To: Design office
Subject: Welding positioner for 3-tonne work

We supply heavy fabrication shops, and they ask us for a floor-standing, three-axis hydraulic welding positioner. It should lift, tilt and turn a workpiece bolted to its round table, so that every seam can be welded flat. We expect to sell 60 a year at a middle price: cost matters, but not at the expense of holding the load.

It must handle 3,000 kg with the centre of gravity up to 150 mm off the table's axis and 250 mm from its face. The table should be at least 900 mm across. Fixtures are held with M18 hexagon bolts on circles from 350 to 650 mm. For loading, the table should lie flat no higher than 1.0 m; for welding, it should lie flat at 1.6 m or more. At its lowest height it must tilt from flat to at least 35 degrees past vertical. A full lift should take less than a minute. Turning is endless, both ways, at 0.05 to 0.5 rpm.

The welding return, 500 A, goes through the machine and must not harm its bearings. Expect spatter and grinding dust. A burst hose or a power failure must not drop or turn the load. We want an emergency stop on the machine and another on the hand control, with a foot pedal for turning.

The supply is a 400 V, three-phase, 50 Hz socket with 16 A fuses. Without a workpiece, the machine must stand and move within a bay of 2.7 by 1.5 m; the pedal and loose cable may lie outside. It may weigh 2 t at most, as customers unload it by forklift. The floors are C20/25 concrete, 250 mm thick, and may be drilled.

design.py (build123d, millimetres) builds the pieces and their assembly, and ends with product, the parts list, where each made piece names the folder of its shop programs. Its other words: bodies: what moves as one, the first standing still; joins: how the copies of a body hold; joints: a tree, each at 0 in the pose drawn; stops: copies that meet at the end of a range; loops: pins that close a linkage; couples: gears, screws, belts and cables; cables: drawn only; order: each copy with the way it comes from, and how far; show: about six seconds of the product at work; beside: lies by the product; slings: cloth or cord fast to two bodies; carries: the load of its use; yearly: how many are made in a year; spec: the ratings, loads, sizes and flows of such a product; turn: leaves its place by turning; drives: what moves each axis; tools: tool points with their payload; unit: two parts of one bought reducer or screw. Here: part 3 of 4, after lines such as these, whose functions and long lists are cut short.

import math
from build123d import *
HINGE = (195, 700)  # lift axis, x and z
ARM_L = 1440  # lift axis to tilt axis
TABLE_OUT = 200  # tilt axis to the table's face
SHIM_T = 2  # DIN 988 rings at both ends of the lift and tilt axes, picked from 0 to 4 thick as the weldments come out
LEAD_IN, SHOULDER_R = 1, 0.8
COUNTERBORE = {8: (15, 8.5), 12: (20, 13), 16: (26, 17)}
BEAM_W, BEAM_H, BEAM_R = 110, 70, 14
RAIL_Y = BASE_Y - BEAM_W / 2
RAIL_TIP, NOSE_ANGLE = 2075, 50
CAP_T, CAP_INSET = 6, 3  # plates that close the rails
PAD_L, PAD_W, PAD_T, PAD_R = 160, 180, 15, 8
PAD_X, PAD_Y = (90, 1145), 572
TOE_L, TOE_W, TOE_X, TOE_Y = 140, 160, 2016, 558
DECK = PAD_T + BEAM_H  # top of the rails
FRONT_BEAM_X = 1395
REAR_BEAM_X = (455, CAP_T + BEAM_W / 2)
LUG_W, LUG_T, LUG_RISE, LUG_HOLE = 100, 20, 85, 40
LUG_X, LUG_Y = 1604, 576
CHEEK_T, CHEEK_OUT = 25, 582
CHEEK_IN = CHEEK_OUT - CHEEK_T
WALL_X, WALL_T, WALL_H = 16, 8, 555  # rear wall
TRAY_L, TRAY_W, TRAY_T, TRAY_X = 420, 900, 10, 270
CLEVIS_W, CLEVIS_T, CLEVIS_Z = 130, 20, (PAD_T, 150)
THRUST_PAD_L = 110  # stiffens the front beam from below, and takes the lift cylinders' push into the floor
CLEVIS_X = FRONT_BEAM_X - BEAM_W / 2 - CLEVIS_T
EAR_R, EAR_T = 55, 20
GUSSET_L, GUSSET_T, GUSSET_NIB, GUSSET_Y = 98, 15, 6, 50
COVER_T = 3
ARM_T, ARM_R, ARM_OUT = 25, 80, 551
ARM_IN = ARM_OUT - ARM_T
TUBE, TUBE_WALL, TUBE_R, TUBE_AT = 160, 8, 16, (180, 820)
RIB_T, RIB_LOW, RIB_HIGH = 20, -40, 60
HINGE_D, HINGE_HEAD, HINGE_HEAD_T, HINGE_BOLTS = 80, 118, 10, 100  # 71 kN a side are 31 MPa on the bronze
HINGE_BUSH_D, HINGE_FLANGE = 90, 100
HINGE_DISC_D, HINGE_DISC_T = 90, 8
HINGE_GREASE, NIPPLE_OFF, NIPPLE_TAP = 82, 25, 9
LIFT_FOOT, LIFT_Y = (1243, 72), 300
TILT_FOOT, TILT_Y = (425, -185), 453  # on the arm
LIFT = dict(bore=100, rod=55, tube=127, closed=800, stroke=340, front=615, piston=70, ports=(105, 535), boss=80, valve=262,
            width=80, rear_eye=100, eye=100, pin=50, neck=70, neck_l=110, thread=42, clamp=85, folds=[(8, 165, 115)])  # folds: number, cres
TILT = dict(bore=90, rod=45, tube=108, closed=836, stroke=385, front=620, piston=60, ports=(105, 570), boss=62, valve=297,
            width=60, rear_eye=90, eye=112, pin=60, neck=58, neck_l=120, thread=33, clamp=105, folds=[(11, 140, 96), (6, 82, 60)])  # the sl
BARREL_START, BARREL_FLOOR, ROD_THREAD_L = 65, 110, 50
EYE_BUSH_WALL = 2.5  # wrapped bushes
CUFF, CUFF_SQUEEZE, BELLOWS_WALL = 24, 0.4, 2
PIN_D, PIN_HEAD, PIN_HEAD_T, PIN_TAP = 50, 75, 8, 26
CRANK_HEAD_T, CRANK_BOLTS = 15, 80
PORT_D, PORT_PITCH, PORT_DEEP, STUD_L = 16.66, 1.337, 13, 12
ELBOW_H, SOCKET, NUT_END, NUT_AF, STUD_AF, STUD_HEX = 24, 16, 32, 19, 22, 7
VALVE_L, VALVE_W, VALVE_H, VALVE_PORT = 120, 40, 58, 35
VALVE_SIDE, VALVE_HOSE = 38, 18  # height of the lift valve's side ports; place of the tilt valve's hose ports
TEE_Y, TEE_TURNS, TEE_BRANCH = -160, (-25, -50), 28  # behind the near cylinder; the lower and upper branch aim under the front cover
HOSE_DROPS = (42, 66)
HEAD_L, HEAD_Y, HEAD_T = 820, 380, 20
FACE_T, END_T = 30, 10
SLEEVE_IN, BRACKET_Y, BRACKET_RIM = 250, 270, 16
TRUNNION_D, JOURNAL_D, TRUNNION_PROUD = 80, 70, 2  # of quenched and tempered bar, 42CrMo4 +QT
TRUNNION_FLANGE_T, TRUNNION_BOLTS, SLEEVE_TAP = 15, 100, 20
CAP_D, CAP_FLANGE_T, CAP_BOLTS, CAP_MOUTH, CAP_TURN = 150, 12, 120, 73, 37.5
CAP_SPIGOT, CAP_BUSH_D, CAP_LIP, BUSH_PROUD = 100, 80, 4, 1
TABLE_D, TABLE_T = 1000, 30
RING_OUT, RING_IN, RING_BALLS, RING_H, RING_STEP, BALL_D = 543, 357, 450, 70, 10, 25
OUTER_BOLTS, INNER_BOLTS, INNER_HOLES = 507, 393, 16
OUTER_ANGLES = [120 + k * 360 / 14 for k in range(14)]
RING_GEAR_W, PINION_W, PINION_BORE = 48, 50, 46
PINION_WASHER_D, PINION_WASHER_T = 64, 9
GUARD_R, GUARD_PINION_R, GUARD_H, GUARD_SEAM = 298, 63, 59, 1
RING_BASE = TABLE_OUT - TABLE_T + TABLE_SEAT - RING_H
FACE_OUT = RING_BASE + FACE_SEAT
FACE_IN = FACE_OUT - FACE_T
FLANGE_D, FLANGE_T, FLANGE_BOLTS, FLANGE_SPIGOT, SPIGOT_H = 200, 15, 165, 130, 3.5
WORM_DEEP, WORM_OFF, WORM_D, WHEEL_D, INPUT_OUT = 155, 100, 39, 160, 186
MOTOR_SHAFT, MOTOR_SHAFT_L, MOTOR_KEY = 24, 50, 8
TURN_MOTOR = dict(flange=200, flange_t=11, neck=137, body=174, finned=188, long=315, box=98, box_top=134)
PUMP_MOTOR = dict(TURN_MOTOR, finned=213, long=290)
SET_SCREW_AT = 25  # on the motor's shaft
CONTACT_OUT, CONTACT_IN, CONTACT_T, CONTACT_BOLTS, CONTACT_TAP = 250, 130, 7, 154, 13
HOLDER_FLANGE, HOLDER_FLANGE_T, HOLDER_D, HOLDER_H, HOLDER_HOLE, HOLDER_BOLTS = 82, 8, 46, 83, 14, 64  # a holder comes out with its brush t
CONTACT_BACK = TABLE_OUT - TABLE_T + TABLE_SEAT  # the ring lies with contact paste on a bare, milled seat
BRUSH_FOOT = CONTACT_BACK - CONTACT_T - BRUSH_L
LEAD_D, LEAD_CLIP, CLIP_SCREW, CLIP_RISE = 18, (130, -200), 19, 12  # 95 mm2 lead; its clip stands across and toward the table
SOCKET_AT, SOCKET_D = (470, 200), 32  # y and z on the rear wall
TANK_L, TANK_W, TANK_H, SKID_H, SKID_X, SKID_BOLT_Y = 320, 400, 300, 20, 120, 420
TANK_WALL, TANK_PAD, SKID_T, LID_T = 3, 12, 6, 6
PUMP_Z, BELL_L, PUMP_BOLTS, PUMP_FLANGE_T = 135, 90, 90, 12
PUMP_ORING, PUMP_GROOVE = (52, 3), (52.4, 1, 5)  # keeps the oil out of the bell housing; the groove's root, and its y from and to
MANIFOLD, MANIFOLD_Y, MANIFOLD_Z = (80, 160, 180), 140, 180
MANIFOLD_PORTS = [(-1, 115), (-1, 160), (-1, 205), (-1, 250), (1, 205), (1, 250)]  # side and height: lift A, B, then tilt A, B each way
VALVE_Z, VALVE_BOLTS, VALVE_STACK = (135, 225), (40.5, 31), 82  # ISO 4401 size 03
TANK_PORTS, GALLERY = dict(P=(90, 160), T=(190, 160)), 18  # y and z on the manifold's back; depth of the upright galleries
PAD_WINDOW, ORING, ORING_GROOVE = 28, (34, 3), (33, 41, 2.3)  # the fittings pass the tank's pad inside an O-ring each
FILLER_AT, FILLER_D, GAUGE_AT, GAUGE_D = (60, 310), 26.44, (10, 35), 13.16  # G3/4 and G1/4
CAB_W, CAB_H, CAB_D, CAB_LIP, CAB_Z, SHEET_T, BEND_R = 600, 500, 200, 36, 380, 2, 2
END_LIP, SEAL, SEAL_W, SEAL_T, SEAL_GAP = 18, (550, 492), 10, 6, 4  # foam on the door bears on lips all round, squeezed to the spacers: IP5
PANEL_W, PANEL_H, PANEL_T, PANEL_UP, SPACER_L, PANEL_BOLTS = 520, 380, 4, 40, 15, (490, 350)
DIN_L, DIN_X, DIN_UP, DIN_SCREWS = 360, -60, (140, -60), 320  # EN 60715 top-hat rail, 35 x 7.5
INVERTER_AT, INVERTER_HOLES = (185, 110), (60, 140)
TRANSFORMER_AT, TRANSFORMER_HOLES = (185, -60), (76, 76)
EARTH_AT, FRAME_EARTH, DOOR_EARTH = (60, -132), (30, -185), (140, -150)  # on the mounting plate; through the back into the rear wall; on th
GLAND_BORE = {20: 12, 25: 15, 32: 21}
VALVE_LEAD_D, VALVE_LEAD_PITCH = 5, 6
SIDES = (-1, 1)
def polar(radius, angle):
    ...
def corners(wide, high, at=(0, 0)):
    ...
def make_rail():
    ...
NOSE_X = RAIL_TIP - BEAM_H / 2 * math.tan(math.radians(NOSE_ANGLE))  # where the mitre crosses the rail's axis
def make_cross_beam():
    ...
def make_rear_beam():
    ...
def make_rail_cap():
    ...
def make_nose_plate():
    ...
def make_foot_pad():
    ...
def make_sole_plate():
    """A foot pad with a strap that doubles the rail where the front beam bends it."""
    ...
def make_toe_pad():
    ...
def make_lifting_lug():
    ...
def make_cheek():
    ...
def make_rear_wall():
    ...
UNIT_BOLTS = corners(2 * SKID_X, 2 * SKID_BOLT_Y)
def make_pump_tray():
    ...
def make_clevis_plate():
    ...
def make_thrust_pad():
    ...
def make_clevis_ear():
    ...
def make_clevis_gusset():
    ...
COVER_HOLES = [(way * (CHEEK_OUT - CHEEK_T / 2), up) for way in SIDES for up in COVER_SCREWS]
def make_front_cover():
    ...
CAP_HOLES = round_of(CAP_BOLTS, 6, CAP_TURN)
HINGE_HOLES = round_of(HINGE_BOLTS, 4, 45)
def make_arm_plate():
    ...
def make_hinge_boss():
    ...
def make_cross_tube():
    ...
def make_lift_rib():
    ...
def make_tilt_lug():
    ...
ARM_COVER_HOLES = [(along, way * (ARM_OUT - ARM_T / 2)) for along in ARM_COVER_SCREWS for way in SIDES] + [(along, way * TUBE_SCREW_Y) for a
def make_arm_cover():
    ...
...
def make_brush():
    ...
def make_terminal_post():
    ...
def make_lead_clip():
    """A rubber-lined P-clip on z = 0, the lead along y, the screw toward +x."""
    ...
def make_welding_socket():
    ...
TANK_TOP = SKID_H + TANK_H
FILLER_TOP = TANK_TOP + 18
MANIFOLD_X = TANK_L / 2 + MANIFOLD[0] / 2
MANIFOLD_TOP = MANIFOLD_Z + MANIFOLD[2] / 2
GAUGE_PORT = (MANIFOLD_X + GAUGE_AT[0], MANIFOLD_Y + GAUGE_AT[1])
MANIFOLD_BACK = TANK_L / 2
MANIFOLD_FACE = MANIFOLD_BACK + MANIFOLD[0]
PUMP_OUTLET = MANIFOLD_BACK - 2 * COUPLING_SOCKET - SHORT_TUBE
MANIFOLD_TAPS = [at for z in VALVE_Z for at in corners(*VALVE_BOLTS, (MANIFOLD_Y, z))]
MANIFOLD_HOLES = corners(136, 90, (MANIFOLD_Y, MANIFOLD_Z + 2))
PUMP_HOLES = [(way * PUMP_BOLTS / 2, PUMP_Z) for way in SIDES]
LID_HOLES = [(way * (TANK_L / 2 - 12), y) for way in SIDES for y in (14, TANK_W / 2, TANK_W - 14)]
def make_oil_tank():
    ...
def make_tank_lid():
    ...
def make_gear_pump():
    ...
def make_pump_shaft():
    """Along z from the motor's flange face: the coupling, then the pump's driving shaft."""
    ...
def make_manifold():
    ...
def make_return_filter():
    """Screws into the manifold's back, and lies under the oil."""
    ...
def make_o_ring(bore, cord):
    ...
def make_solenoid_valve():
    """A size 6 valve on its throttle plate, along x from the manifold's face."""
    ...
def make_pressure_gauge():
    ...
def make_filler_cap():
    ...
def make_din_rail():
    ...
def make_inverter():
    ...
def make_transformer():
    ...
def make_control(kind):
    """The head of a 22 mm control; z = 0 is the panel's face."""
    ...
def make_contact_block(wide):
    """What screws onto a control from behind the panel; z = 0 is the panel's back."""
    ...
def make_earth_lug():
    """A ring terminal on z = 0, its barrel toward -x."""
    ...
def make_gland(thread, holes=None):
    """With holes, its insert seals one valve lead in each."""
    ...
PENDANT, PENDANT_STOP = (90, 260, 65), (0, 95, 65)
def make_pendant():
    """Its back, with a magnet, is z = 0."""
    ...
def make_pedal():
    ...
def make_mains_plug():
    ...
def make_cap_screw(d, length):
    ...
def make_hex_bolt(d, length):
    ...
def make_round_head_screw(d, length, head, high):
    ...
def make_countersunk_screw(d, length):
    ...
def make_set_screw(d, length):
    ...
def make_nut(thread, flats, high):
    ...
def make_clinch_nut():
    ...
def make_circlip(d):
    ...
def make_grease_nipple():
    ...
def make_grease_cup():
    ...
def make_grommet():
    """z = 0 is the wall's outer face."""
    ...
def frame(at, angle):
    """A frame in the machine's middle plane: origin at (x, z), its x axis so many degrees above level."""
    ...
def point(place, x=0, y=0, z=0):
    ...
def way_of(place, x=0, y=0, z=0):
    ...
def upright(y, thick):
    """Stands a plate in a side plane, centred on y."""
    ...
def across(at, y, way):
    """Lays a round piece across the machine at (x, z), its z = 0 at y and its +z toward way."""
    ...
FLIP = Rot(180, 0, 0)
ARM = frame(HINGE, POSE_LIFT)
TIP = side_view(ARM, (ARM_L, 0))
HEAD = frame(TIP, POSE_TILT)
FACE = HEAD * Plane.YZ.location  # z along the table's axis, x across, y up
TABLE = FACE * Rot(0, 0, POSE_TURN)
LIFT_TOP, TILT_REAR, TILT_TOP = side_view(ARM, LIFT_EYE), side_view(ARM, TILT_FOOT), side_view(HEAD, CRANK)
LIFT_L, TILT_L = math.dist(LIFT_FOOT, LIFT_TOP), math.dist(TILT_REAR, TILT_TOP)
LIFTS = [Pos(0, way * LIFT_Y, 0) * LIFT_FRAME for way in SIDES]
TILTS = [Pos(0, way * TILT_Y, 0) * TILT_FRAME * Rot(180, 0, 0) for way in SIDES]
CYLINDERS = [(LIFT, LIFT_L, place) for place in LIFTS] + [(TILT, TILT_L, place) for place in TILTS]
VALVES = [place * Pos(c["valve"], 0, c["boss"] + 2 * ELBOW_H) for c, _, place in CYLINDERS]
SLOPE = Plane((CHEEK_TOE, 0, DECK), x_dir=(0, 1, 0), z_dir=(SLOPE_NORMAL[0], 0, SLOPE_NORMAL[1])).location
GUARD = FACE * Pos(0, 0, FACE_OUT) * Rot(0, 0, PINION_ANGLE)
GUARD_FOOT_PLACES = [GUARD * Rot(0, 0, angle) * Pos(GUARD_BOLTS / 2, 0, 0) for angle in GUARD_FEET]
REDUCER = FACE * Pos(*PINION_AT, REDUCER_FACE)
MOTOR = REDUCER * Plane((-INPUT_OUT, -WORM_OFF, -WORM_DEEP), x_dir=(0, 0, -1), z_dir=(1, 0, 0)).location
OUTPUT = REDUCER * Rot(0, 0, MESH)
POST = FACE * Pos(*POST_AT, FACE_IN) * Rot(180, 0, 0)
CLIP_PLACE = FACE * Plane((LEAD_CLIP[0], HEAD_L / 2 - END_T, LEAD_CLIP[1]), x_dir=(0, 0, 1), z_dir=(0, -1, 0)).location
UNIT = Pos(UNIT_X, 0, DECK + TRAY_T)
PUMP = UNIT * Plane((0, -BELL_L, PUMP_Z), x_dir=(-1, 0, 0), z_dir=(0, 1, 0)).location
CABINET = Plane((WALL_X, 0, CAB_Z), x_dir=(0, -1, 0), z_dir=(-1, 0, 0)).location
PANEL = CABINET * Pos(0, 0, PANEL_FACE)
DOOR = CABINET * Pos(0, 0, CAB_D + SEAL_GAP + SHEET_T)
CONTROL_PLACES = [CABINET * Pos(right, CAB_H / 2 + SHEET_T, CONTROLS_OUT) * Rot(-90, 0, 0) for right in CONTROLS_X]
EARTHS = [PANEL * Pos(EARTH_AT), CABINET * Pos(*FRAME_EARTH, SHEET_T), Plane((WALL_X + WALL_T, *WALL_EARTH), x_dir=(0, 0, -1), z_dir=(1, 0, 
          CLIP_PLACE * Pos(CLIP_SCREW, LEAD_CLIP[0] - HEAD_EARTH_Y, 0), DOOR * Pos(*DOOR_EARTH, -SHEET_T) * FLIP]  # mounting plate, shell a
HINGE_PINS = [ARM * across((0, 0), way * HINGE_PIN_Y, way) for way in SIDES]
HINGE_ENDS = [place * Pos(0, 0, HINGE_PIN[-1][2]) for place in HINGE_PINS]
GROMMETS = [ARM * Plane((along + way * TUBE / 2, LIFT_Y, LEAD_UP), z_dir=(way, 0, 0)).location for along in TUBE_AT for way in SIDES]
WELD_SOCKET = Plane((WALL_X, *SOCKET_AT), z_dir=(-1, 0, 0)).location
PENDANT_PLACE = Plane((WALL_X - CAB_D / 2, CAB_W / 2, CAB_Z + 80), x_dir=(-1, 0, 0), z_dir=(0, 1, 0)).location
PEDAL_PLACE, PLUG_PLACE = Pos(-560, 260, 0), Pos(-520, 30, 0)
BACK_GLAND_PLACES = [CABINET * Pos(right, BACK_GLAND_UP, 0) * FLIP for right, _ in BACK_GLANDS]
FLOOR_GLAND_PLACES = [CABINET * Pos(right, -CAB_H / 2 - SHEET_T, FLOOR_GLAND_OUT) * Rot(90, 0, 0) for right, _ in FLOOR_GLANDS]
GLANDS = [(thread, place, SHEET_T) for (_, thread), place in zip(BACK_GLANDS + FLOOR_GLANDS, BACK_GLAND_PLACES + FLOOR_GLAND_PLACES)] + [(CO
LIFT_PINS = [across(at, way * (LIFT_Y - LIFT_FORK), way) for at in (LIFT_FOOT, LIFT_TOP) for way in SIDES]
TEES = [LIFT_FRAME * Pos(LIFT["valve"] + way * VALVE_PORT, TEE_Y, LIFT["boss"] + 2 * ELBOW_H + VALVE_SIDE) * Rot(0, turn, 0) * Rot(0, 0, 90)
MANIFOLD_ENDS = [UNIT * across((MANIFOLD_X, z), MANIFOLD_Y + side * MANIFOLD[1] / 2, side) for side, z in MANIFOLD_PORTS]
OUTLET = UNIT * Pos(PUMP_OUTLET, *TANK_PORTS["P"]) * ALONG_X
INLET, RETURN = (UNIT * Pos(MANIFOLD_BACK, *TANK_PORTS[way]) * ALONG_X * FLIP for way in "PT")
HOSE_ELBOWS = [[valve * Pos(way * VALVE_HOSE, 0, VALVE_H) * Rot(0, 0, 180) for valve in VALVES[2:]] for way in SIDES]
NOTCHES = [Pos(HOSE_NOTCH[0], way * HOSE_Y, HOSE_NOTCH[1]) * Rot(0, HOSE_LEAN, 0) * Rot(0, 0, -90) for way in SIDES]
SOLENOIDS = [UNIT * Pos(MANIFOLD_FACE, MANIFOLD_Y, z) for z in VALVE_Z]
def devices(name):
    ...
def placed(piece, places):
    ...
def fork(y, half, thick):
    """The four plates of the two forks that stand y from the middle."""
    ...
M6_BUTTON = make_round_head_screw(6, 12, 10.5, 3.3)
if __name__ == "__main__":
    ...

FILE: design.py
    assembly = Compound(children=[
        *placed(make_rail(), [Pos(0, way * RAIL_Y, DECK - BEAM_H / 2) for way in SIDES]),  # Rail
        Pos(FRONT_BEAM_X, 0, DECK - BEAM_H / 2) * Rot(0, 0, 90) * make_cross_beam(),  # Cross beam-1
        *placed(make_rear_beam(), [Pos(x, 0, DECK - BEAM_H / 2) * Rot(0, 0, 90) for x in REAR_BEAM_X]),  # Rear beam
        *placed(make_rail_cap(), [Pos(0, way * RAIL_Y, DECK - BEAM_H / 2) * ALONG_X for way in SIDES]),  # Rail cap
        *placed(make_nose_plate(), [Pos(NOSE_X, way * RAIL_Y, DECK - BEAM_H / 2) * Rot(0, 90 - NOSE_ANGLE, 0) * Pos(CAP_INSET, 0, 0) for way in SIDES]),  # Nose plate
        *placed(make_foot_pad(), [Pos(PAD_X[0], way * PAD_Y, 0) * Rot(0, 0, 90 - 90 * way) for way in SIDES]),  # Foot pad
        *placed(make_sole_plate(), [Pos(PAD_X[1], -PAD_Y, PAD_T) * FLIP, Pos(PAD_X[1], PAD_Y, 0)]),  # Sole plate
        *placed(make_toe_pad(), [Pos(TOE_X, way * TOE_Y, 0) for way in SIDES]),  # Toe pad
        *placed(make_lifting_lug(), [Pos(LUG_X, 0, DECK) * upright(way * LUG_Y, LUG_T) for way in SIDES]),  # Lifting lug
        *placed(make_cheek(), [upright(way * (CHEEK_OUT - CHEEK_T / 2), CHEEK_T) for way in SIDES]),  # Cheek
        Pos(WALL_X, 0, 0) * ALONG_X * make_rear_wall(),  # Rear wall-1
        Pos(TRAY_X, 0, DECK) * make_pump_tray(),  # Pump tray-1
        *placed(make_clevis_plate(), [Pos(CLEVIS_X, way * LIFT_Y, sum(CLEVIS_Z) / 2) * ALONG_X for way in SIDES]),  # Clevis plate
        Pos(CLEVIS_X + THRUST_PAD_L / 2, 0, 0) * make_thrust_pad(),  # Thrust pad-1
        *placed(make_clevis_ear(), [frame(LIFT_FOOT, 0) * place for place in fork(LIFT_Y, LIFT_FORK, EAR_T)]),  # Clevis ear
        *placed(make_clevis_gusset(), [frame((CLEVIS_X + CLEVIS_T, DECK), 0) * place for place in fork(LIFT_Y, GUSSET_Y + GUSSET_T / 2, GUSSET_T)]),  # Clevis gusset
        SLOPE * make_front_cover(),  # Front cover-1

        *placed(M6_BUTTON, [SLOPE * Pos(*at, COVER_T) for at in COVER_HOLES] + [ARM * Pos(*at, ARM_R + COVER_T) for at in ARM_COVER_HOLES] + [DOOR * Pos(at) for at in DOOR_HOLES]),  # Cover screw
        *placed(make_arm_plate(), [ARM * upright(way * (ARM_OUT - ARM_T / 2), ARM_T) for way in SIDES]),  # Arm plate
        *placed(make_hinge_boss(), [ARM * across((0, 0), way * ARM_IN, -way) for way in SIDES]),  # Hinge boss
        *placed(make_cross_tube(), [ARM * Pos(along, 0, 0) for along in TUBE_AT]),  # Cross tube
        *placed(make_lift_rib(), [ARM * place for place in fork(LIFT_Y, LIFT_FORK, RIB_T)]),  # Lift rib
        *placed(make_tilt_lug(), [ARM * place for place in fork(TILT_Y, TILT_FORK, RIB_T)]),  # Tilt lug
        ARM * make_arm_cover(),  # Arm cover-1
        *placed(make_grommet(), GROMMETS),  # Grommet
        *placed(make_hinge_bush(), [across(HINGE, way * CHEEK_IN, way) for way in SIDES]),  # Hinge bush
        *placed(make_ring(HINGE_D + 0.3, HINGE_FLANGE, SHIM_T), [across(HINGE, way * ARM_OUT, way) for way in SIDES]),  # Hinge shim
        *placed(make_hinge_pin(), HINGE_PINS),  # Hinge pin
        *placed(make_cap_screw(8, 25), [place * Pos(*at, -HINGE_HEAD_T) * FLIP for place in HINGE_PINS for at in HINGE_HOLES]),  # Hinge screw
        *placed(make_grease_nipple(), [place * Pos(NIPPLE_OFF, 0, -HINGE_HEAD_T) * FLIP for place in HINGE_PINS]),  # Grease nipple
        *placed(make_hinge_disc(), HINGE_ENDS),  # Hinge disc
        *placed(make_ring(17, 30, 3), [place * Pos(0, 0, HINGE_DISC_T) for place in HINGE_ENDS]),  # Hinge washer
        *placed(make_hex_bolt(16, 40), [place * Pos(0, 0, HINGE_DISC_T + 3) for place in HINGE_ENDS]),  # Hinge bolt
        *placed(make_lift_pin(), LIFT_PINS),  # Lift pin
        *placed(make_pin_disc(), [place * Pos(0, 0, LIFT_PIN[-1][2]) for place in LIFT_PINS]),  # Pin disc
        *placed(make_ring(13, 24, 2.5), [place * Pos(0, 0, LIFT_PIN[-1][2] + PIN_HEAD_T) for place in LIFT_PINS]),  # Pin washer
        *placed(make_hex_bolt(12, 30), [place * Pos(0, 0, LIFT_PIN[-1][2] + PIN_HEAD_T + 2.5) for place in LIFT_PINS]),  # Pin bolt
        *placed(make_tilt_pin(), [across(TILT_REAR, way * (TILT_Y - TILT_FORK), way) for way in SIDES]),  # Tilt pin
        *placed(make_circlip(PIN_D), [across(TILT_REAR, way * (TILT_Y - TILT_FORK + TILT_GROOVE), way) for way in SIDES]),  # Tilt circlip
        *placed(make_crank_pin(), [across(TILT_TOP, way * SLEEVE_IN, way) for way in SIDES]),  # Crank pin
        *placed(make_cap_screw(8, 30), [across(TILT_TOP, way * (SLEEVE_IN - CRANK_HEAD_T), -way) * Pos(at) for way in SIDES for at in CRANK_HOLES]),  # Crank screw
        *placed(make_circlip(TILT["pin"]), [across(TILT_TOP, way * (SLEEVE_IN + CRANK_GROOVE), way) * Rot(0, 0, 90) for way in SIDES]),  # Crank circlip
        *placed(make_barrel(LIFT), LIFTS),  # Lift barrel
        *placed(make_rod(LIFT), [place * Pos(LIFT_L, 0, 0) for place in LIFTS]),  # Lift rod
        *placed(make_rod_eye(LIFT, False), [place * Pos(LIFT_L, 0, 0) for place in LIFTS]),  # Lift eye
        *placed(make_ring(PIN_D, PIN_D + 2 * EYE_BUSH_WALL, LIFT["width"]), [across(at, way * LIFT_Y - LIFT["width"] / 2, 1) for at in (LIFT_FOOT, LIFT_TOP) for way in SIDES]),  # Lift eye bush
        *placed(make_bellows(LIFT, LIFT_L), [place * Pos(LIFT["front"], 0, 0) * ALONG_X for place in LIFTS]),  # Lift bellows
        *placed(make_cuff(LIFT["tube"]), [place * Pos(LIFT["front"] - CUFF, 0, 0) * ALONG_X for place in LIFTS]),  # Lift barrel cuff
        *placed(make_cuff(LIFT["neck"]), [place * Pos(LIFT_L - LIFT["clamp"] - CUFF / 2, 0, 0) * ALONG_X for place in LIFTS]),  # Lift rod cuff
        *placed(make_band_clamp(LIFT["tube"]), [place * Pos(LIFT["front"] - CUFF / 2, 0, 0) * ALONG_X * Rot(0, 0, -80) for place in LIFTS]),  # Lift barrel clamp
        *placed(make_band_clamp(LIFT["neck"]), [place * Pos(LIFT_L - LIFT["clamp"], 0, 0) * ALONG_X * Rot(0, 0, 90) for place in LIFTS]),  # Lift rod clamp
        *placed(make_holding_valve(False), VALVES[:2]),  # Lift valve
        *placed(make_barrel(TILT), TILTS),  # Tilt barrel
        *placed(make_rod(TILT), [place * Pos(TILT_L, 0, 0) for place in TILTS]),  # Tilt rod
        *placed(make_rod_eye(TILT, True), [place * Pos(TILT_L, 0, 0) for place in TILTS]),  # Tilt eye
        *placed(make_ring(PIN_D, PIN_D + 2 * EYE_BUSH_WALL, TILT["width"]), [across(TILT_REAR, way * TILT_Y - TILT["width"] / 2, 1) for way in SIDES]),  # Tilt foot bush
        *placed(make_ring(TILT["pin"], TILT["pin"] + 2 * EYE_BUSH_WALL, TILT["width"]), [across(TILT_TOP, way * TILT_Y - TILT["width"] / 2, 1) for way in SIDES]),  # Tilt eye bush
        *placed(make_bellows(TILT, TILT_L), [place * Pos(TILT["front"], 0, 0) * ALONG_X for place in TILTS]),  # Tilt bellows
        *placed(make_cuff(TILT["tube"]), [place * Pos(TILT["front"] - CUFF, 0, 0) * ALONG_X for place in TILTS]),  # Tilt barrel cuff
        *placed(make_cuff(TILT["neck"]), [place * Pos(TILT_L - TILT["clamp"] - CUFF / 2, 0, 0) * ALONG_X for place in TILTS]),  # Tilt rod cuff
        *placed(make_band_clamp(TILT["tube"]), [place * Pos(TILT["front"] - CUFF / 2, 0, 0) * ALONG_X * Rot(0, 0, 90) for place in TILTS]),  # Tilt barrel clamp
        *placed(make_band_clamp(TILT["neck"]), [place * Pos(TILT_L - TILT["clamp"], 0, 0) * ALONG_X * Rot(0, 0, 90) for place in TILTS]),  # Tilt rod clamp
        *placed(make_holding_valve(True), VALVES[2:]),  # Tilt valve
        *placed(make_tube_elbow(), [place * Pos(x, 0, c["boss"]) * Rot(0, 0, turn) for c, _, place in CYLINDERS for x, turn in zip(c["ports"], (0, 180))]
                + [valve * Pos(way * VALVE_PORT, 0, 0) * FLIP * Rot(0, 0, 90 - 90 * way) for valve in VALVES for way in SIDES]),  # Tube elbow
        *placed(make_long_oil_tube(), [valve * Pos(VALVE_PORT + SOCKET, 0, -ELBOW_H) * ALONG_X for valve in VALVES]),  # Long oil tube
        *placed(make_short_oil_tube(), [valve * Pos(-VALVE_PORT - SOCKET - SHORT_TUBE, 0, -ELBOW_H) * ALONG_X for valve in VALVES[:2]]
                + [tee * Pos(-SOCKET - SHORT_TUBE, 0, 0) * ALONG_X for tee in TEES] + [OUTLET * Pos(0, 0, COUPLING_SOCKET)]),  # Short oil tube
        *placed(make_tilt_oil_tube(), [valve * Pos(-VALVE_PORT - SOCKET - TILT_TUBE, 0, -ELBOW_H) * ALONG_X for valve in VALVES[2:]]),  # Tilt oil tube
        *placed(make_cross_oil_tube(), [tee * Pos(SOCKET, 0, 0) * ALONG_X for tee in TEES]),  # Cross oil tube
        *placed(make_tube_tee(), TEES),  # Tube tee
        *placed(make_tube_coupling(), [valve * across((port * VALVE_PORT, VALVE_SIDE), -way * VALVE_W / 2, -way) for valve, way in zip(VALVES, SIDES) for port in SIDES] + [OUTLET, INLET]),  # Tube coupling
        *placed(make_port_plug(), [valve * across((port * VALVE_PORT, VALVE_SIDE), way * VALVE_W / 2, way) for valve, way in zip(VALVES, SIDES) for port in SIDES]),  # Port plug
        *placed(make_hose_end(False), [tee * Pos(0, 0, TEE_BRANCH) for tee in TEES]),  # Hose end
        *placed(make_hose_end(True), MANIFOLD_ENDS),  # Swivel hose end
        *placed(make_hose_elbow(HOSE_DROPS[0]), HOSE_ELBOWS[0]),  # Short hose elbow
        *placed(make_hose_elbow(HOSE_DROPS[1]), HOSE_ELBOWS[1]),  # Long hose elbow
        *placed(make_hose_tie(), NOTCHES),  # Hose tie
        *placed(make_head_side(), [HEAD * upright(way * (HEAD_Y - HEAD_T / 2), HEAD_T) for way in SIDES]),  # Head side
        FACE * Pos(0, 0, FACE_IN) * make_head_face(),  # Head face-1
        GUARD * make_gear_guard(),  # Gear guard-1
        GUARD * Pos(0, 0, GUARD_H) * make_guard_lid(),  # Guard lid-1
        *placed(make_guard_foot(), GUARD_FOOT_PLACES),  # Guard foot
        *placed(M6_BUTTON, [place * Pos(0, 0, COVER_T) for place in GUARD_FOOT_PLACES]),  # Guard screw
        *placed(make_head_end(), [HEAD * Pos(FACE_IN - END_W / 2, 0, way * (HEAD_L - END_T) / 2 - END_T / 2) for way in SIDES]),  # Head end
        *placed(make_sleeve_bracket(), [HEAD * upright(way * BRACKET_Y, HEAD_T) for way in SIDES]),  # Sleeve bracket
        *placed(make_trunnion_sleeve(), [HEAD * across((0, 0), way * SLEEVE_IN, way) for way in SIDES]),  # Trunnion sleeve
        *placed(make_crank_sleeve(), [across(TILT_TOP, way * SLEEVE_IN, way) for way in SIDES]),  # Crank sleeve
        *placed(make_trunnion(), [HEAD * across((0, 0), way * SLEEVE_IN, way) for way in SIDES]),  # Trunnion
        *placed(make_cap_screw(8, 30), [HEAD * across((0, 0), way * (SLEEVE_IN - TRUNNION_FLANGE_T), -way) * Pos(at) for way in SIDES for at in TRUNNION_HOLES]),  # Trunnion screw
        *placed(make_bearing_cap(), [ARM * frame((ARM_L, 0), CAP_TURN) * across((0, 0), way * ARM_OUT, -way) for way in SIDES]),  # Bearing cap
        *placed(make_trunnion_bush(), [across(TIP, way * (ARM_IN - BUSH_PROUD), way) for way in SIDES]),  # Trunnion bush
        *placed(make_ring(JOURNAL_D + 0.3, 90, SHIM_T), [across(TIP, way * TRUNNION_SHIM_Y, way) for way in SIDES]),  # Trunnion shim
        *placed(make_grease_cup(), [across(TIP, way * (SLEEVE_IN + TRUNNION_L - LEAD_IN), way) for way in SIDES]),  # Grease cup
        *placed(make_cap_screw(8, 25), [ARM * across((ARM_L + along, up), way * (ARM_OUT + CAP_FLANGE_T - COUNTERBORE[8][1]), way) for way in SIDES for along, up in CAP_HOLES]),  # Cap screw
        FACE * Pos(0, 0, RING_BASE) * make_inner_ring(),  # Inner ring-1
        TABLE * Pos(0, 0, RING_BASE) * make_outer_ring(),  # Outer ring-1
        *placed(make_cap_screw(16, 65), [FACE * Pos(*at, RING_BASE + RING_H - RING_STEP - COUNTERBORE[16][1]) for at in INNER_HOLE_AT]),  # Ring screw
        TABLE * Pos(0, 0, TABLE_OUT - TABLE_T) * make_table(),  # Table-1
        *placed(make_cap_screw(16, 40), [TABLE * Pos(*at, TABLE_OUT - COUNTERBORE[16][1]) for at in TABLE_HOLES]),  # Table screw
        TABLE * Pos(0, 0, CONTACT_BACK) * FLIP * make_contact_ring(),  # Contact ring-1
        *placed(make_countersunk_screw(6, 16), [TABLE * Pos(*at, CONTACT_BACK - CONTACT_T) * FLIP for at in CONTACT_HOLES]),  # Contact screw
        REDUCER * make_reducer_housing(),  # Reducer housing-1
        OUTPUT * make_reducer_output(),  # Reducer output-1
        MOTOR * make_reducer_input(),  # Reducer input-1
        *placed(make_cap_screw(12, 30), [FACE * Pos(*at, FACE_OUT - COUNTERBORE[12][1]) for at in REDUCER_HOLES]),  # Reducer bolt
        OUTPUT * Pos(0, 0, SHAFT_SHOULDER) * make_pinion(),  # Pinion-1
        OUTPUT * Pos(0, 0, SHAFT_SHOULDER + PINION_W) * make_pinion_washer(),  # Pinion washer-1
        OUTPUT * Pos(0, 0, SHAFT_SHOULDER + PINION_W + PINION_WASHER_T) * make_countersunk_screw(12, 30),  # Pinion screw-1
        MOTOR * make_motor_housing(TURN_MOTOR),  # Motor housing-1
        MOTOR * make_motor_cowl(TURN_MOTOR),  # Motor cowl-1
        MOTOR * make_motor_brake(),  # Motor brake-1
        MOTOR * make_motor_rotor(TURN_MOTOR),  # Motor rotor-1
        *placed(make_set_screw(8, 16), [place * Pos(MOTOR_SHAFT / 2 + 16, 0, SET_SCREW_AT) * ALONG_X for place in (MOTOR, PUMP)]),  # Set screw
        *placed(make_hex_bolt(10, 25), [place * Pos(*at, -TURN_MOTOR["flange_t"]) * FLIP for place in (MOTOR, PUMP) for at in MOTOR_HOLES]),  # Motor bolt
        *placed(make_brush_holder(), [FACE * Pos(*at, FACE_IN) for at in BRUSH_AT]),  # Brush holder
        *placed(make_ring(6.4, 12, 1.6), [FACE * Pos(*at, FACE_IN - HOLDER_FLANGE_T) * FLIP for at in HOLDER_HOLES]),  # Holder washer
        *placed(make_cap_screw(6, 20), [FACE * Pos(*at, FACE_IN - HOLDER_FLANGE_T - 1.6) * FLIP for at in HOLDER_HOLES]),  # Holder screw
        *placed(make_brush_spring(), [FACE * Pos(*at, FACE_IN) for at in BRUSH_AT]),  # Brush spring
        *placed(make_brush(), [FACE * Pos(*at, BRUSH_FOOT) for at in BRUSH_AT]),  # Brush
        POST * make_terminal_post(),  # Terminal post-1
        CLIP_PLACE * make_lead_clip(),  # Lead clip-1
        CLIP_PLACE * Pos(CLIP_SCREW, 0, 2) * M6_BUTTON,  # Clip screw-1
        WELD_SOCKET * make_welding_socket(),  # Welding socket-1
        WELD_SOCKET * Pos(0, 0, -WALL_T) * FLIP * make_nut(SOCKET_D, 41, 10),  # Socket nut-1
        UNIT * make_oil_tank(),  # Oil tank-1
        UNIT * make_gear_pump(),  # Gear pump-1
        PUMP * make_pump_shaft(),  # Pump shaft-1
        UNIT * across((0, PUMP_Z), sum(PUMP_GROOVE[1:]) / 2, 1) * make_o_ring(*PUMP_ORING),  # Pump O-ring-1
        *placed(make_cap_screw(8, 25), [UNIT * across(at, TANK_PAD + PUMP_FLANGE_T, 1) for at in PUMP_HOLES]),  # Pump screw
        UNIT * make_tank_lid(),  # Tank lid-1
        *placed(make_hex_bolt(8, 16), [UNIT * Pos(*at, TANK_TOP + LID_T) for at in LID_HOLES]),  # Lid bolt
        PUMP * make_motor_housing(PUMP_MOTOR),  # Pump motor-1
        PUMP * make_motor_cowl(PUMP_MOTOR),  # Pump motor cowl-1
        PUMP * make_motor_rotor(PUMP_MOTOR),  # Pump motor rotor-1
        UNIT * make_manifold(),  # Manifold-1
        *placed(make_o_ring(*ORING), [place * Pos(0, 0, ORING_GROOVE[2] / 2) for place in (INLET, RETURN)]),  # Manifold O-ring
        RETURN * make_return_filter(),  # Return filter-1
        *placed(make_cap_screw(8, 90), [UNIT * Pos(MANIFOLD_FACE, *at) * ALONG_X for at in MANIFOLD_HOLES]),  # Manifold screw
        *placed(make_solenoid_valve(), SOLENOIDS),  # Solenoid valve
        *placed(make_cap_screw(5, 90), [UNIT * Pos(MANIFOLD_FACE + VALVE_STACK, *at) * ALONG_X for at in MANIFOLD_TAPS]),  # Valve screw
        UNIT * Pos(*GAUGE_PORT, MANIFOLD_TOP) * make_pressure_gauge(),  # Pressure gauge-1
        UNIT * Pos(*FILLER_AT, FILLER_TOP) * make_filler_cap(),  # Filler cap-1
        *placed(make_cap_screw(10, 16), [UNIT * Pos(*at, SKID_T) for at in UNIT_BOLTS]),  # Unit screw
        CABINET * make_cabinet_shell(),  # Cabinet shell-1
        CABINET * Pos(0, CAB_H / 2 + SHEET_T, 0) * Rot(90, 0, 0) * make_cabinet_top(),  # Cabinet top-1
        CABINET * Pos(0, -CAB_H / 2, 0) * Rot(90, 0, 0) * make_gland_plate(),  # Gland plate-1
        DOOR * FLIP * make_cabinet_door(),  # Cabinet door-1
        *placed(make_cabinet_lip(), [CABINET * Pos(0, way * (CAB_H - END_LIP) / 2, CAB_D - SHEET_T) for way in SIDES]),  # Cabinet lip
        DOOR * Pos(0, 0, -SHEET_T) * FLIP * make_door_seal(),  # Door seal-1
        *placed(make_ring(6.4, 12, SEAL_GAP), [CABINET * Pos(*at, CAB_D) for at in DOOR_HOLES]),  # Door spacer
        *placed(make_clinch_nut(), [CABINET * Pos(*at, CAB_D - SHEET_T) * FLIP for at in DOOR_HOLES]),  # Clinch nut
        PANEL * Pos(0, 0, -PANEL_T) * make_mounting_plate(),  # Mounting plate-1
        *placed(make_ring(8.4, 16, SPACER_L), [CABINET * Pos(*at, SHEET_T) for at in PANEL_HOLES]),  # Spacer
        *placed(make_cap_screw(8, 30), [PANEL * Pos(at) for at in PANEL_HOLES]),  # Cabinet screw
        *placed(make_din_rail(), [PANEL * Pos(DIN_X, up) for up in DIN_UP]),  # Top-hat rail
        *placed(make_round_head_screw(4, 8, 7.6, 2.2), [PANEL * Pos(*at, lift) for at, lift in zip(DEVICE_HOLES, [1] * 4 + [3] * 8)]),  # Device screw
        *placed(make_hex_bolt(6, 16), [PANEL * Pos(*EARTH_AT, -PANEL_T) * FLIP, DOOR * Pos(DOOR_EARTH)]),  # Earth stud
        *placed(make_ring(6.4, 11, 0.7), EARTHS),  # Earth lock washer
        *placed(make_earth_lug(), [place * Pos(0, 0, 0.7) for place in EARTHS]),  # Earth lug
        *placed(make_ring(6.4, 12, 1.6), [place * Pos(0, 0, 1.7) for place in EARTHS]),  # Earth washer
        *placed(make_nut(6, 10, 5.2), [place * Pos(0, 0, 3.3) for place in EARTHS[::4]]),  # Earth nut
        *placed(make_cap_screw(6, 12), [place * Pos(0, 0, 3.3) for place in EARTHS[1::2]]),  # Earth screw
        EARTHS[2] * Pos(0, 0, 3.3) * make_cap_screw(6, 10),  # Wall earth screw-1
        *devices("Drive breaker"),  # Drive breaker
        *devices("Control breaker"),  # Control breaker
        *devices("Secondary breaker"),  # Secondary breaker
        *devices("Motor protector"),  # Motor protector
        *devices("Contactor"),  # Contactor
        *devices("Phase relay"),  # Phase relay
        *devices("Rectifier"),  # Rectifier
        *devices("Safety relay"),  # Safety relay
        *devices("Relay"),  # Relay
        *devices("Terminal row"),  # Terminal row
        PANEL * Pos(INVERTER_AT) * make_inverter(),  # Inverter-1
        PANEL * Pos(TRANSFORMER_AT) * make_transformer(),  # Transformer-1
        CONTROL_PLACES[0] * make_control("isolator"),  # Isolator handle-1
        CONTROL_PLACES[1] * make_control("lamp"),  # Power lamp-1
        CONTROL_PLACES[2] * make_control("lamp"),  # Alarm-1
        CONTROL_PLACES[3] * make_control("button"),  # Reset button-1
        CONTROL_PLACES[4] * make_control("stop"),  # Emergency stop-1
        CONTROL_PLACES[0] * Pos(0, 0, -SHEET_T) * make_contact_block(54),  # Isolator-1
        CONTROL_PLACES[1] * Pos(0, 0, -SHEET_T) * make_contact_block(30),  # Power lamp block-1
        CONTROL_PLACES[2] * Pos(0, 0, -SHEET_T) * make_contact_block(30),  # Alarm block-1
        CONTROL_PLACES[3] * Pos(0, 0, -SHEET_T) * make_contact_block(30),  # Reset button block-1
        CONTROL_PLACES[4] * Pos(0, 0, -SHEET_T) * make_contact_block(30),  # Emergency stop block-1
        *placed(make_gland(20), [BACK_GLAND_PLACES[1], *FLOOR_GLAND_PLACES[1:]]),  # Gland M20
        BACK_GLAND_PLACES[2] * make_gland(20, corners(VALVE_LEAD_PITCH, VALVE_LEAD_PITCH)),  # Valve gland-1
        *placed(make_gland(25), [place for thread, place, _ in GLANDS if thread == 25]),  # Gland M25
        *placed(make_gland(32), [place for thread, place, _ in GLANDS if thread == 32]),  # Gland M32
        *placed(make_nut(20, 26, 6), [place * Pos(0, 0, -wall) * FLIP for thread, place, wall in GLANDS if thread == 20]),  # Gland nut M20
        *placed(make_nut(25, 32, 6), [place * Pos(0, 0, -wall) * FLIP for thread, place, wall in GLANDS if thread == 25]),  # Gland nut M25
        *placed(make_nut(32, 41, 6), [place * Pos(0, 0, -wall) * FLIP for thread, place, wall in GLANDS if thread == 32]),  # Gland nut M32
        PENDANT_PLACE * make_pendant(),  # Pendant-1
        PENDANT_PLACE * Pos(*PENDANT_STOP) * make_control("stop"),  # Pendant stop-1
        PEDAL_PLACE * make_pedal(),  # Pedal-1
        PLUG_PLACE * make_mains_plug(),  # Mains plug-1
    ])


# ---------------------------------------------------------------- the product


def some(name, *numbers):
    return [f"{name}-{k}" for k in numbers]


def every(name, count):
    return some(name, *range(1, count + 1))


def both(*names):
    return [copy for name in names for copy in every(name, 2)]


def one(*names):
    return [f"{name}-1" for name in names]


def made(material, finish, *names):
    return {name: {"folder": name.lower().replace(" ", "_"), "material": material, "finish": finish} for name in names}


def bought(name, material, finish, grams, *threads, **more):
    return {"bought": name, "material": material, "finish": finish, "grams": grams, **({"threads": list(threads)} if threads else {}), **more}


def male(d, pitch, start, end):
    return {"male": True, "d": d, "pitch": pitch, "from": list(start), "to": list(end)}


def female(d, pitch, start, end):
    return {**male(d, pitch, start, end), "male": False}


def port(mouth, way):
    return female(PORT_D, PORT_PITCH, mouth, [a + PORT_DEEP * b for a, b in zip(mouth, way)])


def put(copies, way=None, travel=0, **more):
    return {"put": [copies] if isinstance(copies, str) else copies, **({"from": way, "travel": travel} if way else {}), **more}

def mirrored(name, count, travel, inward=False):
    """The near copies from the near side, then the far ones from the far side; or both from the middle."""
    return [put(some(name, *range(k * count + 1, k * count + count + 1)), [0, -way if inward else way, 0], travel) for k, way in enumerate(SIDES)]


def group(name, *steps):
    return {"group": name, "steps": list(steps)}


def cable(d, finish, *ways):
    return {"d": d, "finish": finish, "through": [station for way in ways for station in way]}


def at(body, place, spot, heading):
    """One point of a cable's way, and its direction there."""
    return [[body, point(place, *spot), way_of(place, *Vector(heading).normalized())]]


def run(body, place, radius, *corners):
    """A cable's way in straight lengths, with the corners rounded."""
    spots = [Vector(corner) for corner in corners]
    legs = [(b - a).normalized() for a, b in zip(spots, spots[1:])]
    way = [(spots[0], legs[0])]
    for spot, before, after in zip(spots[1:], legs, legs[1:]):
        reach = radius * math.tan(math.radians(before.get_angle(after)) / 2)
        way += [(spot - before * reach, before), (spot + after * reach, after)]
    way.append((spots[-1], legs[-1]))
    return [station for k, (spot, heading) in enumerate(way) if k in (0, len(way) - 1) or (spot - way[k - 1][0]).dot(heading) > 1 for station in at(body, place, spot, heading)]


GREY, YELLOW, STEEL = "#8e999f paint", "#e9a313 paint", "structural steel S355"
PORT_STUD = male(PORT_D, PORT_PITCH, (0, 0, 0), (0, 0, -STUD_L))
CONTROL_THREAD, BLOCK_THREAD = male(22, 1.5, (0, 0, 0), (0, 0, -12)), female(22, 1.5, (0, 0, 0), (0, 0, -11))
LIFT_NAME = "hydraulic cylinder 100/55 x 340, welded, eye for a 50 mm pin, rod thread M42 x 2, 250 bar"
TILT_NAME = "hydraulic cylinder 90/45 x 385, welded, eye for a 50 mm pin, rod thread M33 x 2, 250 bar"
RING_NAME = "four-point ball slewing ring bearing 011.25.450, external gear module 5, 112 teeth, sealed, drilled to order"
REDUCER_NAME = ("slewing worm gear reducer with planetary input stage, 450:1, 1200 N m, output neck on two taper roller bearings 32012 for 35 kN radial at the pinion, "
                "flange 200, splined shaft 8 x 46 x 54, for IEC 90 B5, unvented and filled for every mounting position")
MOTOR_NAME = "IEC brake motor 90S B5, 1.1 kW, 1420 rpm, 400 V, 2.6 A, 16 N m spring brake"
TANK_NAME = "hydraulic oil tank 30 l with lid, level glass and bell housing for IEC 90 B5"
GEAR_PUMP_NAME = "hydraulic gear pump 2.5 cm3, 250 bar, with pilot, coupling and strainer, outlet G3/8"
PUMP_NAME = "IEC motor 90L B5, increased output 3 kW, 2850 rpm, 400 V, 6.2 A"
BELLOWS_NAME = {"Lift": "sewn rod bellows 165, coated fabric, rubber cuffs 127 and 70, 80 to 480 long", "Tilt": "sewn rod bellows 140 stepped to 82, coated fabric, rubber cuffs 108 and 58, 90 to 540 long"}
PENDANT_NAME = "control pendant 24 V with speed display, six buttons, emergency stop with 2 NC and 150 N magnet back, 8 m cable"

CONTROLS = {"Power lamp": ("signal lamp 22 mm, LED 24 V, green", "green"), "Alarm": ("buzzer lamp 22 mm, 24 V, amber", "orange"),
            "Reset button": ("push button 22 mm, momentary, 1 NO, 24 V, blue", "blue"), "Emergency stop": ("emergency stop button 22 mm, 2 NC, 24 V, twist release", "red")}

PIECES = {
    **made(STEEL, GREY, "Rail", "Cross beam", "Rear beam", "Rail cap", "Nose plate", "Foot pad", "Sole plate", "Toe pad", "Lifting lug", "Cheek", "Rear wall", "Pump tray", "Clevis plate", "Thrust pad", "Clevis ear", "Clevis gusset",
           "Arm plate", "Hinge boss", "Cross tube", "Lift rib", "Tilt lug", "Head side", "Head face", "Head end", "Sleeve bracket", "Trunnion sleeve", "Crank sleeve"),
    **made("steel DC01", YELLOW, "Front cover", "Arm cover"),
    **made("steel DC01", "light grey paint", "Cabinet shell", "Cabinet top", "Gland plate", "Cabinet lip", "Cabinet door"),
    **made("steel DC01", GREY, "Gear guard", "Guard lid", "Guard foot"),
    **made("galvanised steel DX51D", "zinc steel", "Mounting plate"),
    **made("alloy steel 42CrMo4", GREY, "Hinge pin", "Lift pin", "Tilt pin", "Crank pin", "Trunnion"),
    **made("steel C45", GREY, "Hinge disc", "Pin disc", "Bearing cap"),
    **made("steel C45", "blackened steel", "Pinion washer"),
    **made("alloy steel 42CrMo4", "steel", "Pinion"),
    **made("phosphor bronze", "bronze", "Hinge bush", "Trunnion bush"),
    **made(STEEL, "steel", "Table"),
    **made("copper", "copper", "Contact ring"),
    **made("phenolic laminate", "brown plastic", "Brush holder"),
    **made("spring steel", "steel", "Brush spring"),
    **made("mild steel S235", "zinc steel", "Long oil tube", "Short oil tube", "Tilt oil tube", "Cross oil tube"),
    **{name: {"bought": size, "finish": "zinc steel"} for name, size in {
        "Pump screw": "ISO4762 M8x25", "Lid bolt": "ISO4017 M8x16", "Manifold screw": "ISO4762 M8x90", "Crank screw": "ISO4762 M8x30", "Valve screw": "ISO4762 M5x90", "Set screw": "ISO4026 M8x16", "Holder washer": "ISO7089 M6", "Earth stud": "ISO4017 M6x16", "Earth nut": "ISO4032 M6", "Clip screw": "ISO7380 M6x12",
        "Cover screw": "ISO7380 M6x12", "Guard screw": "ISO7380 M6x12", "Hinge washer": "ISO7089 M16", "Hinge bolt": "ISO4017 M16x40", "Pin washer": "ISO7089 M12", "Pin bolt": "ISO4017 M12x30",
        "Trunnion screw": "ISO4762 M8x30", "Cap screw": "ISO4762 M8x25", "Ring screw": "ISO4762 M16x65", "Table screw": "ISO4762 M16x40", "Contact screw": "ISO10642 M6x16",
        "Reducer bolt": "ISO4762 M12x30", "Pinion screw": "ISO10642 M12x30", "Motor bolt": "ISO4017 M10x25", "Holder screw": "ISO4762 M6x20", "Unit screw": "ISO4762 M10x16",
        "Hinge screw": "ISO4762 M8x25", "Earth washer": "ISO7089 M6", "Earth screw": "ISO4762 M6x12", "Wall earth screw": "ISO4762 M6x10", "Clinch nut": "CLINCH M6", "Cabinet screw": "ISO4762 M8x30", "Device screw": "ISO7380 M4x8"}.items()},
    "Grease nipple": bought("cone grease nipple M10, straight", "zinc steel", "zinc steel", 6, male(10, 1.5, (0, 0, 0), (0, 0, -5.5))),
    "Grease cup": bought("drive-in grease cup for a 6 mm hole, knurled, with ball check", "zinc steel", "blackened steel", 1),
    "Grommet": bought("grommet for a 30 mm hole in an 8 mm wall, bore 25", "rubber CR", "black rubber", 7),
    "Tilt circlip": bought("shaft circlip DIN 471 50 x 2, groove 47 x 2.15", "spring steel", "blackened spring steel", 10, flexible=True),
    "Crank circlip": bought("shaft circlip DIN 471 60 x 2, groove 57 x 2.15", "spring steel", "blackened spring steel", 13, flexible=True),
    "Hinge shim": bought("set of shim rings DIN 988, 80 x 100, 2 thick in all", "steel", "steel", 44),
    "Trunnion shim": bought("set of shim rings DIN 988, 70 x 90, 2 thick in all", "steel", "steel", 39),
    "Manifold O-ring": {"bought": "ORING 34x3", "material": "rubber NBR", "finish": "black rubber"},
    "Pump O-ring": {"bought": "ORING 52x3", "material": "rubber NBR", "finish": "black rubber"},
    "Return filter": bought("screw-in return filter G3/8, 25 micron, 15 l/min, with bypass", "zinc steel", "zinc steel", 260, PORT_STUD),
    "Door seal": bought("self-adhesive EPDM foam strip 10 x 6, closed-cell, butted into a frame", "foam", "black rubber", 18),
    "Door spacer": bought("spacer sleeve 6.4 x 12 x 4, steel", "zinc steel", "zinc steel", 2.5),
    "Spacer": bought("spacer sleeve 8.4 x 16 x 15, steel", "zinc steel", "zinc steel", 17),
    **{f"{name} barrel": bought(title, "steel", GREY, grams, *[port((x, 0, c["boss"]), (0, 0, -1)) for x in c["ports"]]) for name, title, c, grams in (("Lift", LIFT_NAME, LIFT, 30000), ("Tilt", TILT_NAME, TILT, 20000))},
    **{f"{name} rod": bought(title, "steel, hard chromed", "chrome", grams, male(c["thread"], 2, (-c["neck_l"], 0, 0), (ROD_THREAD_L - c["neck_l"], 0, 0)))
       for name, title, c, grams in (("Lift", LIFT_NAME, LIFT, 14000), ("Tilt", TILT_NAME, TILT, 10000))},
    **{f"{name} eye": bought(f"cylinder rod eye M{c['thread']} x 2 for a {c['pin']} mm pin", "steel", GREY, grams, female(c["thread"], 2, (-c["neck_l"], 0, 0), (ROD_THREAD_L + 4 - c["neck_l"], 0, 0)))
       for name, c, grams in (("Lift", LIFT, 4700), ("Tilt", TILT, 3500))},
    "Lift eye bush": bought("wrapped plain bush 50 x 55 x 80, steel-backed bronze with PTFE, runs dry", "bronze", "bronze", 260),
    "Tilt foot bush": bought("wrapped plain bush 50 x 55 x 60, steel-backed bronze with PTFE, runs dry", "bronze", "bronze", 195),
    "Tilt eye bush": bought("wrapped plain bush 60 x 65 x 60, steel-backed bronze with PTFE, runs dry", "bronze", "bronze", 230),
    **{f"{kind} bellows": bought(title, "fabric", "black rubber", 380) for kind, title in BELLOWS_NAME.items()},
    **{f"{kind} {end} cuff": bought(title, "rubber CR", "black rubber", grams) for kind, title in BELLOWS_NAME.items() for end, grams in (("barrel", 24), ("rod", 14))},
    **{name: bought(f"worm-drive band clamp DIN 3017, {size} x 12", "stainless steel", "stainless steel", grams)
       for name, size, grams in (("Lift barrel clamp", "120 to 140", 50), ("Lift rod clamp", "60 to 80", 35), ("Tilt barrel clamp", "100 to 120", 44), ("Tilt rod clamp", "50 to 70", 32))},
    "Lift valve": bought("counterbalance valve, single, G3/8, 350 bar", "zinc steel", "zinc steel", 2100, *[port((way * VALVE_PORT, 0, 0), (0, 0, 1)) for way in SIDES],
                         *[port((way * VALVE_PORT, side * VALVE_W / 2, VALVE_SIDE), (0, -side, 0)) for way in SIDES for side in SIDES]),
    "Tilt valve": bought("counterbalance valve, double, G3/8, 350 bar", "zinc steel", "zinc steel", 2300, *[port((way * VALVE_PORT, 0, 0), (0, 0, 1)) for way in SIDES],
                         *[port((way * VALVE_HOSE, 0, VALVE_H), (0, 0, -1)) for way in SIDES]),
    "Tube elbow": bought("swivel stud elbow fitting 10L x G3/8 with nut and cutting ring, 315 bar", "zinc steel", "zinc steel", 95, PORT_STUD),
    "Tube coupling": bought("stud coupling fitting 10L x G3/8 with nut and cutting ring, 315 bar", "zinc steel", "zinc steel", 60, PORT_STUD),
    "Tube tee": bought("tee fitting 10L with G3/8 branch, nuts and cutting rings, 315 bar", "zinc steel", "zinc steel", 140, port((0, 0, TEE_BRANCH), (0, 0, -1))),
    "Port plug": bought("screw plug DIN 908 G3/8 with seal", "zinc steel", "zinc steel", 28, PORT_STUD),
    "Hose end": bought("crimped hose fitting DN8 x G3/8, straight, 350 bar", "zinc steel", "zinc steel", 85, PORT_STUD),
    "Swivel hose end": bought("crimped swivel hose fitting DN8 x G3/8, straight, 350 bar", "zinc steel", "zinc steel", 115, PORT_STUD),
    "Short hose elbow": bought("crimped swivel hose fitting DN8 x G3/8, 90 degrees, short, 350 bar", "zinc steel", "zinc steel", 130, PORT_STUD),
    "Long hose elbow": bought("crimped swivel hose fitting DN8 x G3/8, 90 degrees, long, 350 bar", "zinc steel", "zinc steel", 145, PORT_STUD),
    "Hose tie": bought("hose tie 3.6 x 140, nylon", "pa6", "white plastic", 1, flexible=True),
    "Inner ring": bought(RING_NAME, "steel", "steel", 26000),
    "Outer ring": bought(RING_NAME, "steel", "steel", 35000, *[female(16, 2, (*polar(OUTER_BOLTS / 2, angle), RING_H), (*polar(OUTER_BOLTS / 2, angle), RING_H - 36)) for angle in OUTER_ANGLES]),
    "Reducer housing": bought(REDUCER_NAME, "cast iron", GREY, 36000, *[female(10, 1.5, (-INPUT_OUT, *at), (FLANGE_T - INPUT_OUT, *at)) for at in INPUT_HOLES],
                              *[female(12, 1.75, (*at, 0), (*at, -FLANGE_T)) for at in OUTPUT_HOLES]),
    "Reducer output": bought(REDUCER_NAME, "steel", "steel", 11500, female(12, 1.75, (0, 0, SHAFT_END), (0, 0, SHAFT_END - 28))),
    "Reducer input": bought(REDUCER_NAME, "steel", "steel", 5000, female(8, 1.25, (45, 0, SET_SCREW_AT), (MOTOR_SHAFT / 2, 0, SET_SCREW_AT))),
    "Motor housing": bought(MOTOR_NAME, "aluminium", "blue paint", 9500),
    "Motor cowl": bought(MOTOR_NAME, "mild steel", "blue paint", 600),
    "Motor brake": bought(MOTOR_NAME, "steel", "blackened steel", 3200),
    "Motor rotor": bought(MOTOR_NAME, "steel C45", "steel", 3500),
    "Brush": bought("welding earth brush 32 x 32, copper-graphite, 250 A, with 35 mm2 pigtail", "copper", "copper", 130),
    "Terminal post": bought("insulated terminal post M12, 600 A, foot M10", "bakelite", "red plastic", 190, male(10, 1.5, (0, 0, 0), (0, 0, -15))),
    "Lead clip": bought("cushioned cable clip for an 18 mm lead, M6", "zinc steel", "zinc steel", 15),
    "Welding socket": bought("insulated welding panel socket 70-95, 500 A", "brass", "black plastic", 260, male(SOCKET_D, 1.5, (0, 0, 0), (0, 0, -WALL_T - 16))),
    "Socket nut": bought("panel nut M32 x 1.5", "brass", "brass", 50, female(SOCKET_D, 1.5, (0, 0, 0), (0, 0, 10))),
    "Oil tank": bought(TANK_NAME, "steel", "black paint", 26000, *[female(10, 1.5, (x, -BELL_L, PUMP_Z + z), (x, FLANGE_T - BELL_L, PUMP_Z + z)) for x, z in MOTOR_HOLES],
                       *[female(8, 1.25, (x, TANK_PAD, z), (x, -4, z)) for x, z in PUMP_HOLES], *[female(8, 1.25, (*at, TANK_TOP), (*at, TANK_TOP - 10)) for at in LID_HOLES],
                       *[female(8, 1.25, (TANK_L / 2, *at), (TANK_L / 2 - TANK_PAD, *at)) for at in MANIFOLD_HOLES]),
    "Tank lid": bought(TANK_NAME, "steel", "black paint", 6300, female(FILLER_D, 1.814, (*FILLER_AT, FILLER_TOP), (*FILLER_AT, TANK_TOP))),
    "Gear pump": bought(GEAR_PUMP_NAME, "aluminium", "aluminium", 2000, port((PUMP_OUTLET, *TANK_PORTS["P"]), (-1, 0, 0))),
    "Pump shaft": bought(GEAR_PUMP_NAME, "steel", "steel", 1100, female(8, 1.25, (27, 0, SET_SCREW_AT), (MOTOR_SHAFT / 2, 0, SET_SCREW_AT))),
    "Pump motor": bought(PUMP_NAME, "aluminium", "black paint", 13000),
    "Pump motor rotor": bought(PUMP_NAME, "steel C45", "steel", 4200),
    "Pump motor cowl": bought(PUMP_NAME, "mild steel", "black paint", 500),
    "Manifold": bought("hydraulic manifold for two size 6 valves, with check valve, relief valve set to 220 bar and port relief set to 140 bar on both A and B of the lift valve through a shuttle valve, 250 bar, G3/8 ports", "aluminium", "aluminium", 5800,
                       *[port((MANIFOLD_BACK, *at), (1, 0, 0)) for at in TANK_PORTS.values()], *[port((MANIFOLD_X, MANIFOLD_Y + side * MANIFOLD[1] / 2, z), (0, -side, 0)) for side, z in MANIFOLD_PORTS],
                       *[female(5, 0.8, (MANIFOLD_FACE, *at), (MANIFOLD_FACE - 12, *at)) for at in MANIFOLD_TAPS],
                       female(GAUGE_D, PORT_PITCH, (*GAUGE_PORT, MANIFOLD_TOP), (*GAUGE_PORT, MANIFOLD_TOP - PORT_DEEP))),
    "Solenoid valve": bought("hydraulic 4/3 solenoid valve size 6, spring-centred with A and B to tank, 24 V DC 30 W, 315 bar, with face seals and suppressor plugs, on a throttle plate", "cast iron", "dark blue paint", 3000),
    "Pressure gauge": bought("glycerine-filled oil gauge 63 mm, 0 to 400 bar, G1/4 below", "stainless steel", "stainless steel", 210, male(GAUGE_D, PORT_PITCH, (0, 0, 0), (0, 0, -STUD_L))),
    "Filler cap": bought("filler breather cap G3/4", "pa6", "black plastic", 60, male(FILLER_D, 1.814, (0, 0, 0), (0, 0, -14))),
    "Top-hat rail": bought("DIN rail EN 60715, 35 x 7.5 x 360", "zinc steel", "zinc steel", 120),
    "Drive breaker": bought("DIN rail circuit breaker C16, 3-pole, 400 V", "pa6", "white plastic", 360),
    "Control breaker": bought("DIN rail circuit breaker D2, 3-pole, 400 V", "pa6", "white plastic", 360),
    "Secondary breaker": bought("DIN rail circuit breaker C6, 1-pole", "pa6", "white plastic", 120),
    "Motor protector": bought("DIN rail motor protection switch 6 to 10 A, 400 V", "pa6", "grey plastic", 290),
    "Contactor": bought("DIN rail contactor 12 A, 400 V, with mirror contact, coil 24 V DC with suppressor", "pa6", "dark grey plastic", 340),
    "Phase relay": bought("DIN rail phase-sequence relay 400 V", "pa6", "grey plastic", 110),
    "Rectifier": bought("DIN rail rectifier with switching regulator, 28 V AC in, 24 V DC 4 A out within 2 %, with 5 V output", "pa6", "grey plastic", 260),
    "Safety relay": bought("DIN rail safety relay 24 V DC, two channels, monitored reset, three force-guided NO contacts 5 A DC-13 and one NC", "pa6", "yellow plastic", 190),
    "Relay": bought("DIN rail relay 24 V DC, two changeover contacts 8 A, with socket", "pa6", "blue plastic", 70),
    "Terminal row": bought("DIN rail terminal blocks, row of 45, 2.5 mm2, 24 A, with earth terminals", "pa6", "grey plastic", 380),
    "Earth lock washer": bought("serrated lock washer DIN 6798 A, M6", "zinc steel", "zinc steel", 0.4),
    "Earth lug": bought("crimped ring lug M6, 4 to 6 mm2, tinned copper", "copper", "tin", 2),
    "Inverter": bought("vector frequency inverter 1.5 kW, 400 V, 3.8 A, with torque limit, safe torque off and brake output", "pc-abs", "dark grey plastic", 1300),
    "Transformer": bought("control transformer 400/28 V, 160 VA", "steel", "dark grey paint", 2700),
    "Isolator handle": bought("handle for a rotary isolator, 22 mm, red and yellow, lockable", "pa6", "red plastic", 60, CONTROL_THREAD),
    "Isolator": bought("rotary isolator switch 25 A, 3-pole, 400 V, for panel mounting", "pa6", "grey plastic", 130, BLOCK_THREAD),
    **{name: bought(title, "pc", f"{colour} plastic", 22, CONTROL_THREAD) for name, (title, colour) in CONTROLS.items()},
    **{f"{name} block": bought(title, "pa6", "grey plastic", 32, BLOCK_THREAD) for name, (title, _) in CONTROLS.items()},
    **{f"Gland M{d}": bought(f"cable gland M{d} x 1.5, nylon, IP68", "pa6", "black plastic", d - 7, male(d, 1.5, (0, 0, 0), (0, 0, -10))) for d in GLAND_BORE},
    "Valve gland": bought("cable gland M20 x 1.5 with an insert for four 5 mm leads, nylon, IP65", "pa6", "black plastic", 14, male(20, 1.5, (0, 0, 0), (0, 0, -10))),
    **{f"Gland nut M{d}": bought(f"gland locknut M{d} x 1.5, nylon", "pa6", "black plastic", d // 8, female(d, 1.5, (0, 0, 0), (0, 0, 6))) for d in GLAND_BORE},
    "Pendant": bought(PENDANT_NAME, "abs", "yellow plastic", 750, female(22, 1.5, PENDANT_STOP, (*PENDANT_STOP[:2], PENDANT_STOP[2] - 14))),
    "Pendant stop": bought(PENDANT_NAME, "pa6", "red plastic", 30, CONTROL_THREAD),
    "Pedal": bought("two-way foot pedal, cast aluminium, momentary, 24 V, IP65", "aluminium", "yellow paint", 900),
    "Mains plug": bought("mains plug IEC 60309, 16 A, 400 V, 3P + N + E", "pa6", "red plastic", 190),
}


def pipework(k):
    """What hangs on cylinder k (1, 2 lift; 3, 4 tilt): its valve, the valve's elbows, the rear and front tube, the barrel's elbows."""
    valve, rear = (f"Lift valve-{k}", f"Short oil tube-{k}") if k < 3 else (f"Tilt valve-{k - 2}", f"Tilt oil tube-{k - 2}")
    return [valve, *some("Tube elbow", 2 * k + 7, 2 * k + 8), rear, f"Long oil tube-{k}", *some("Tube elbow", 2 * k - 1, 2 * k)]
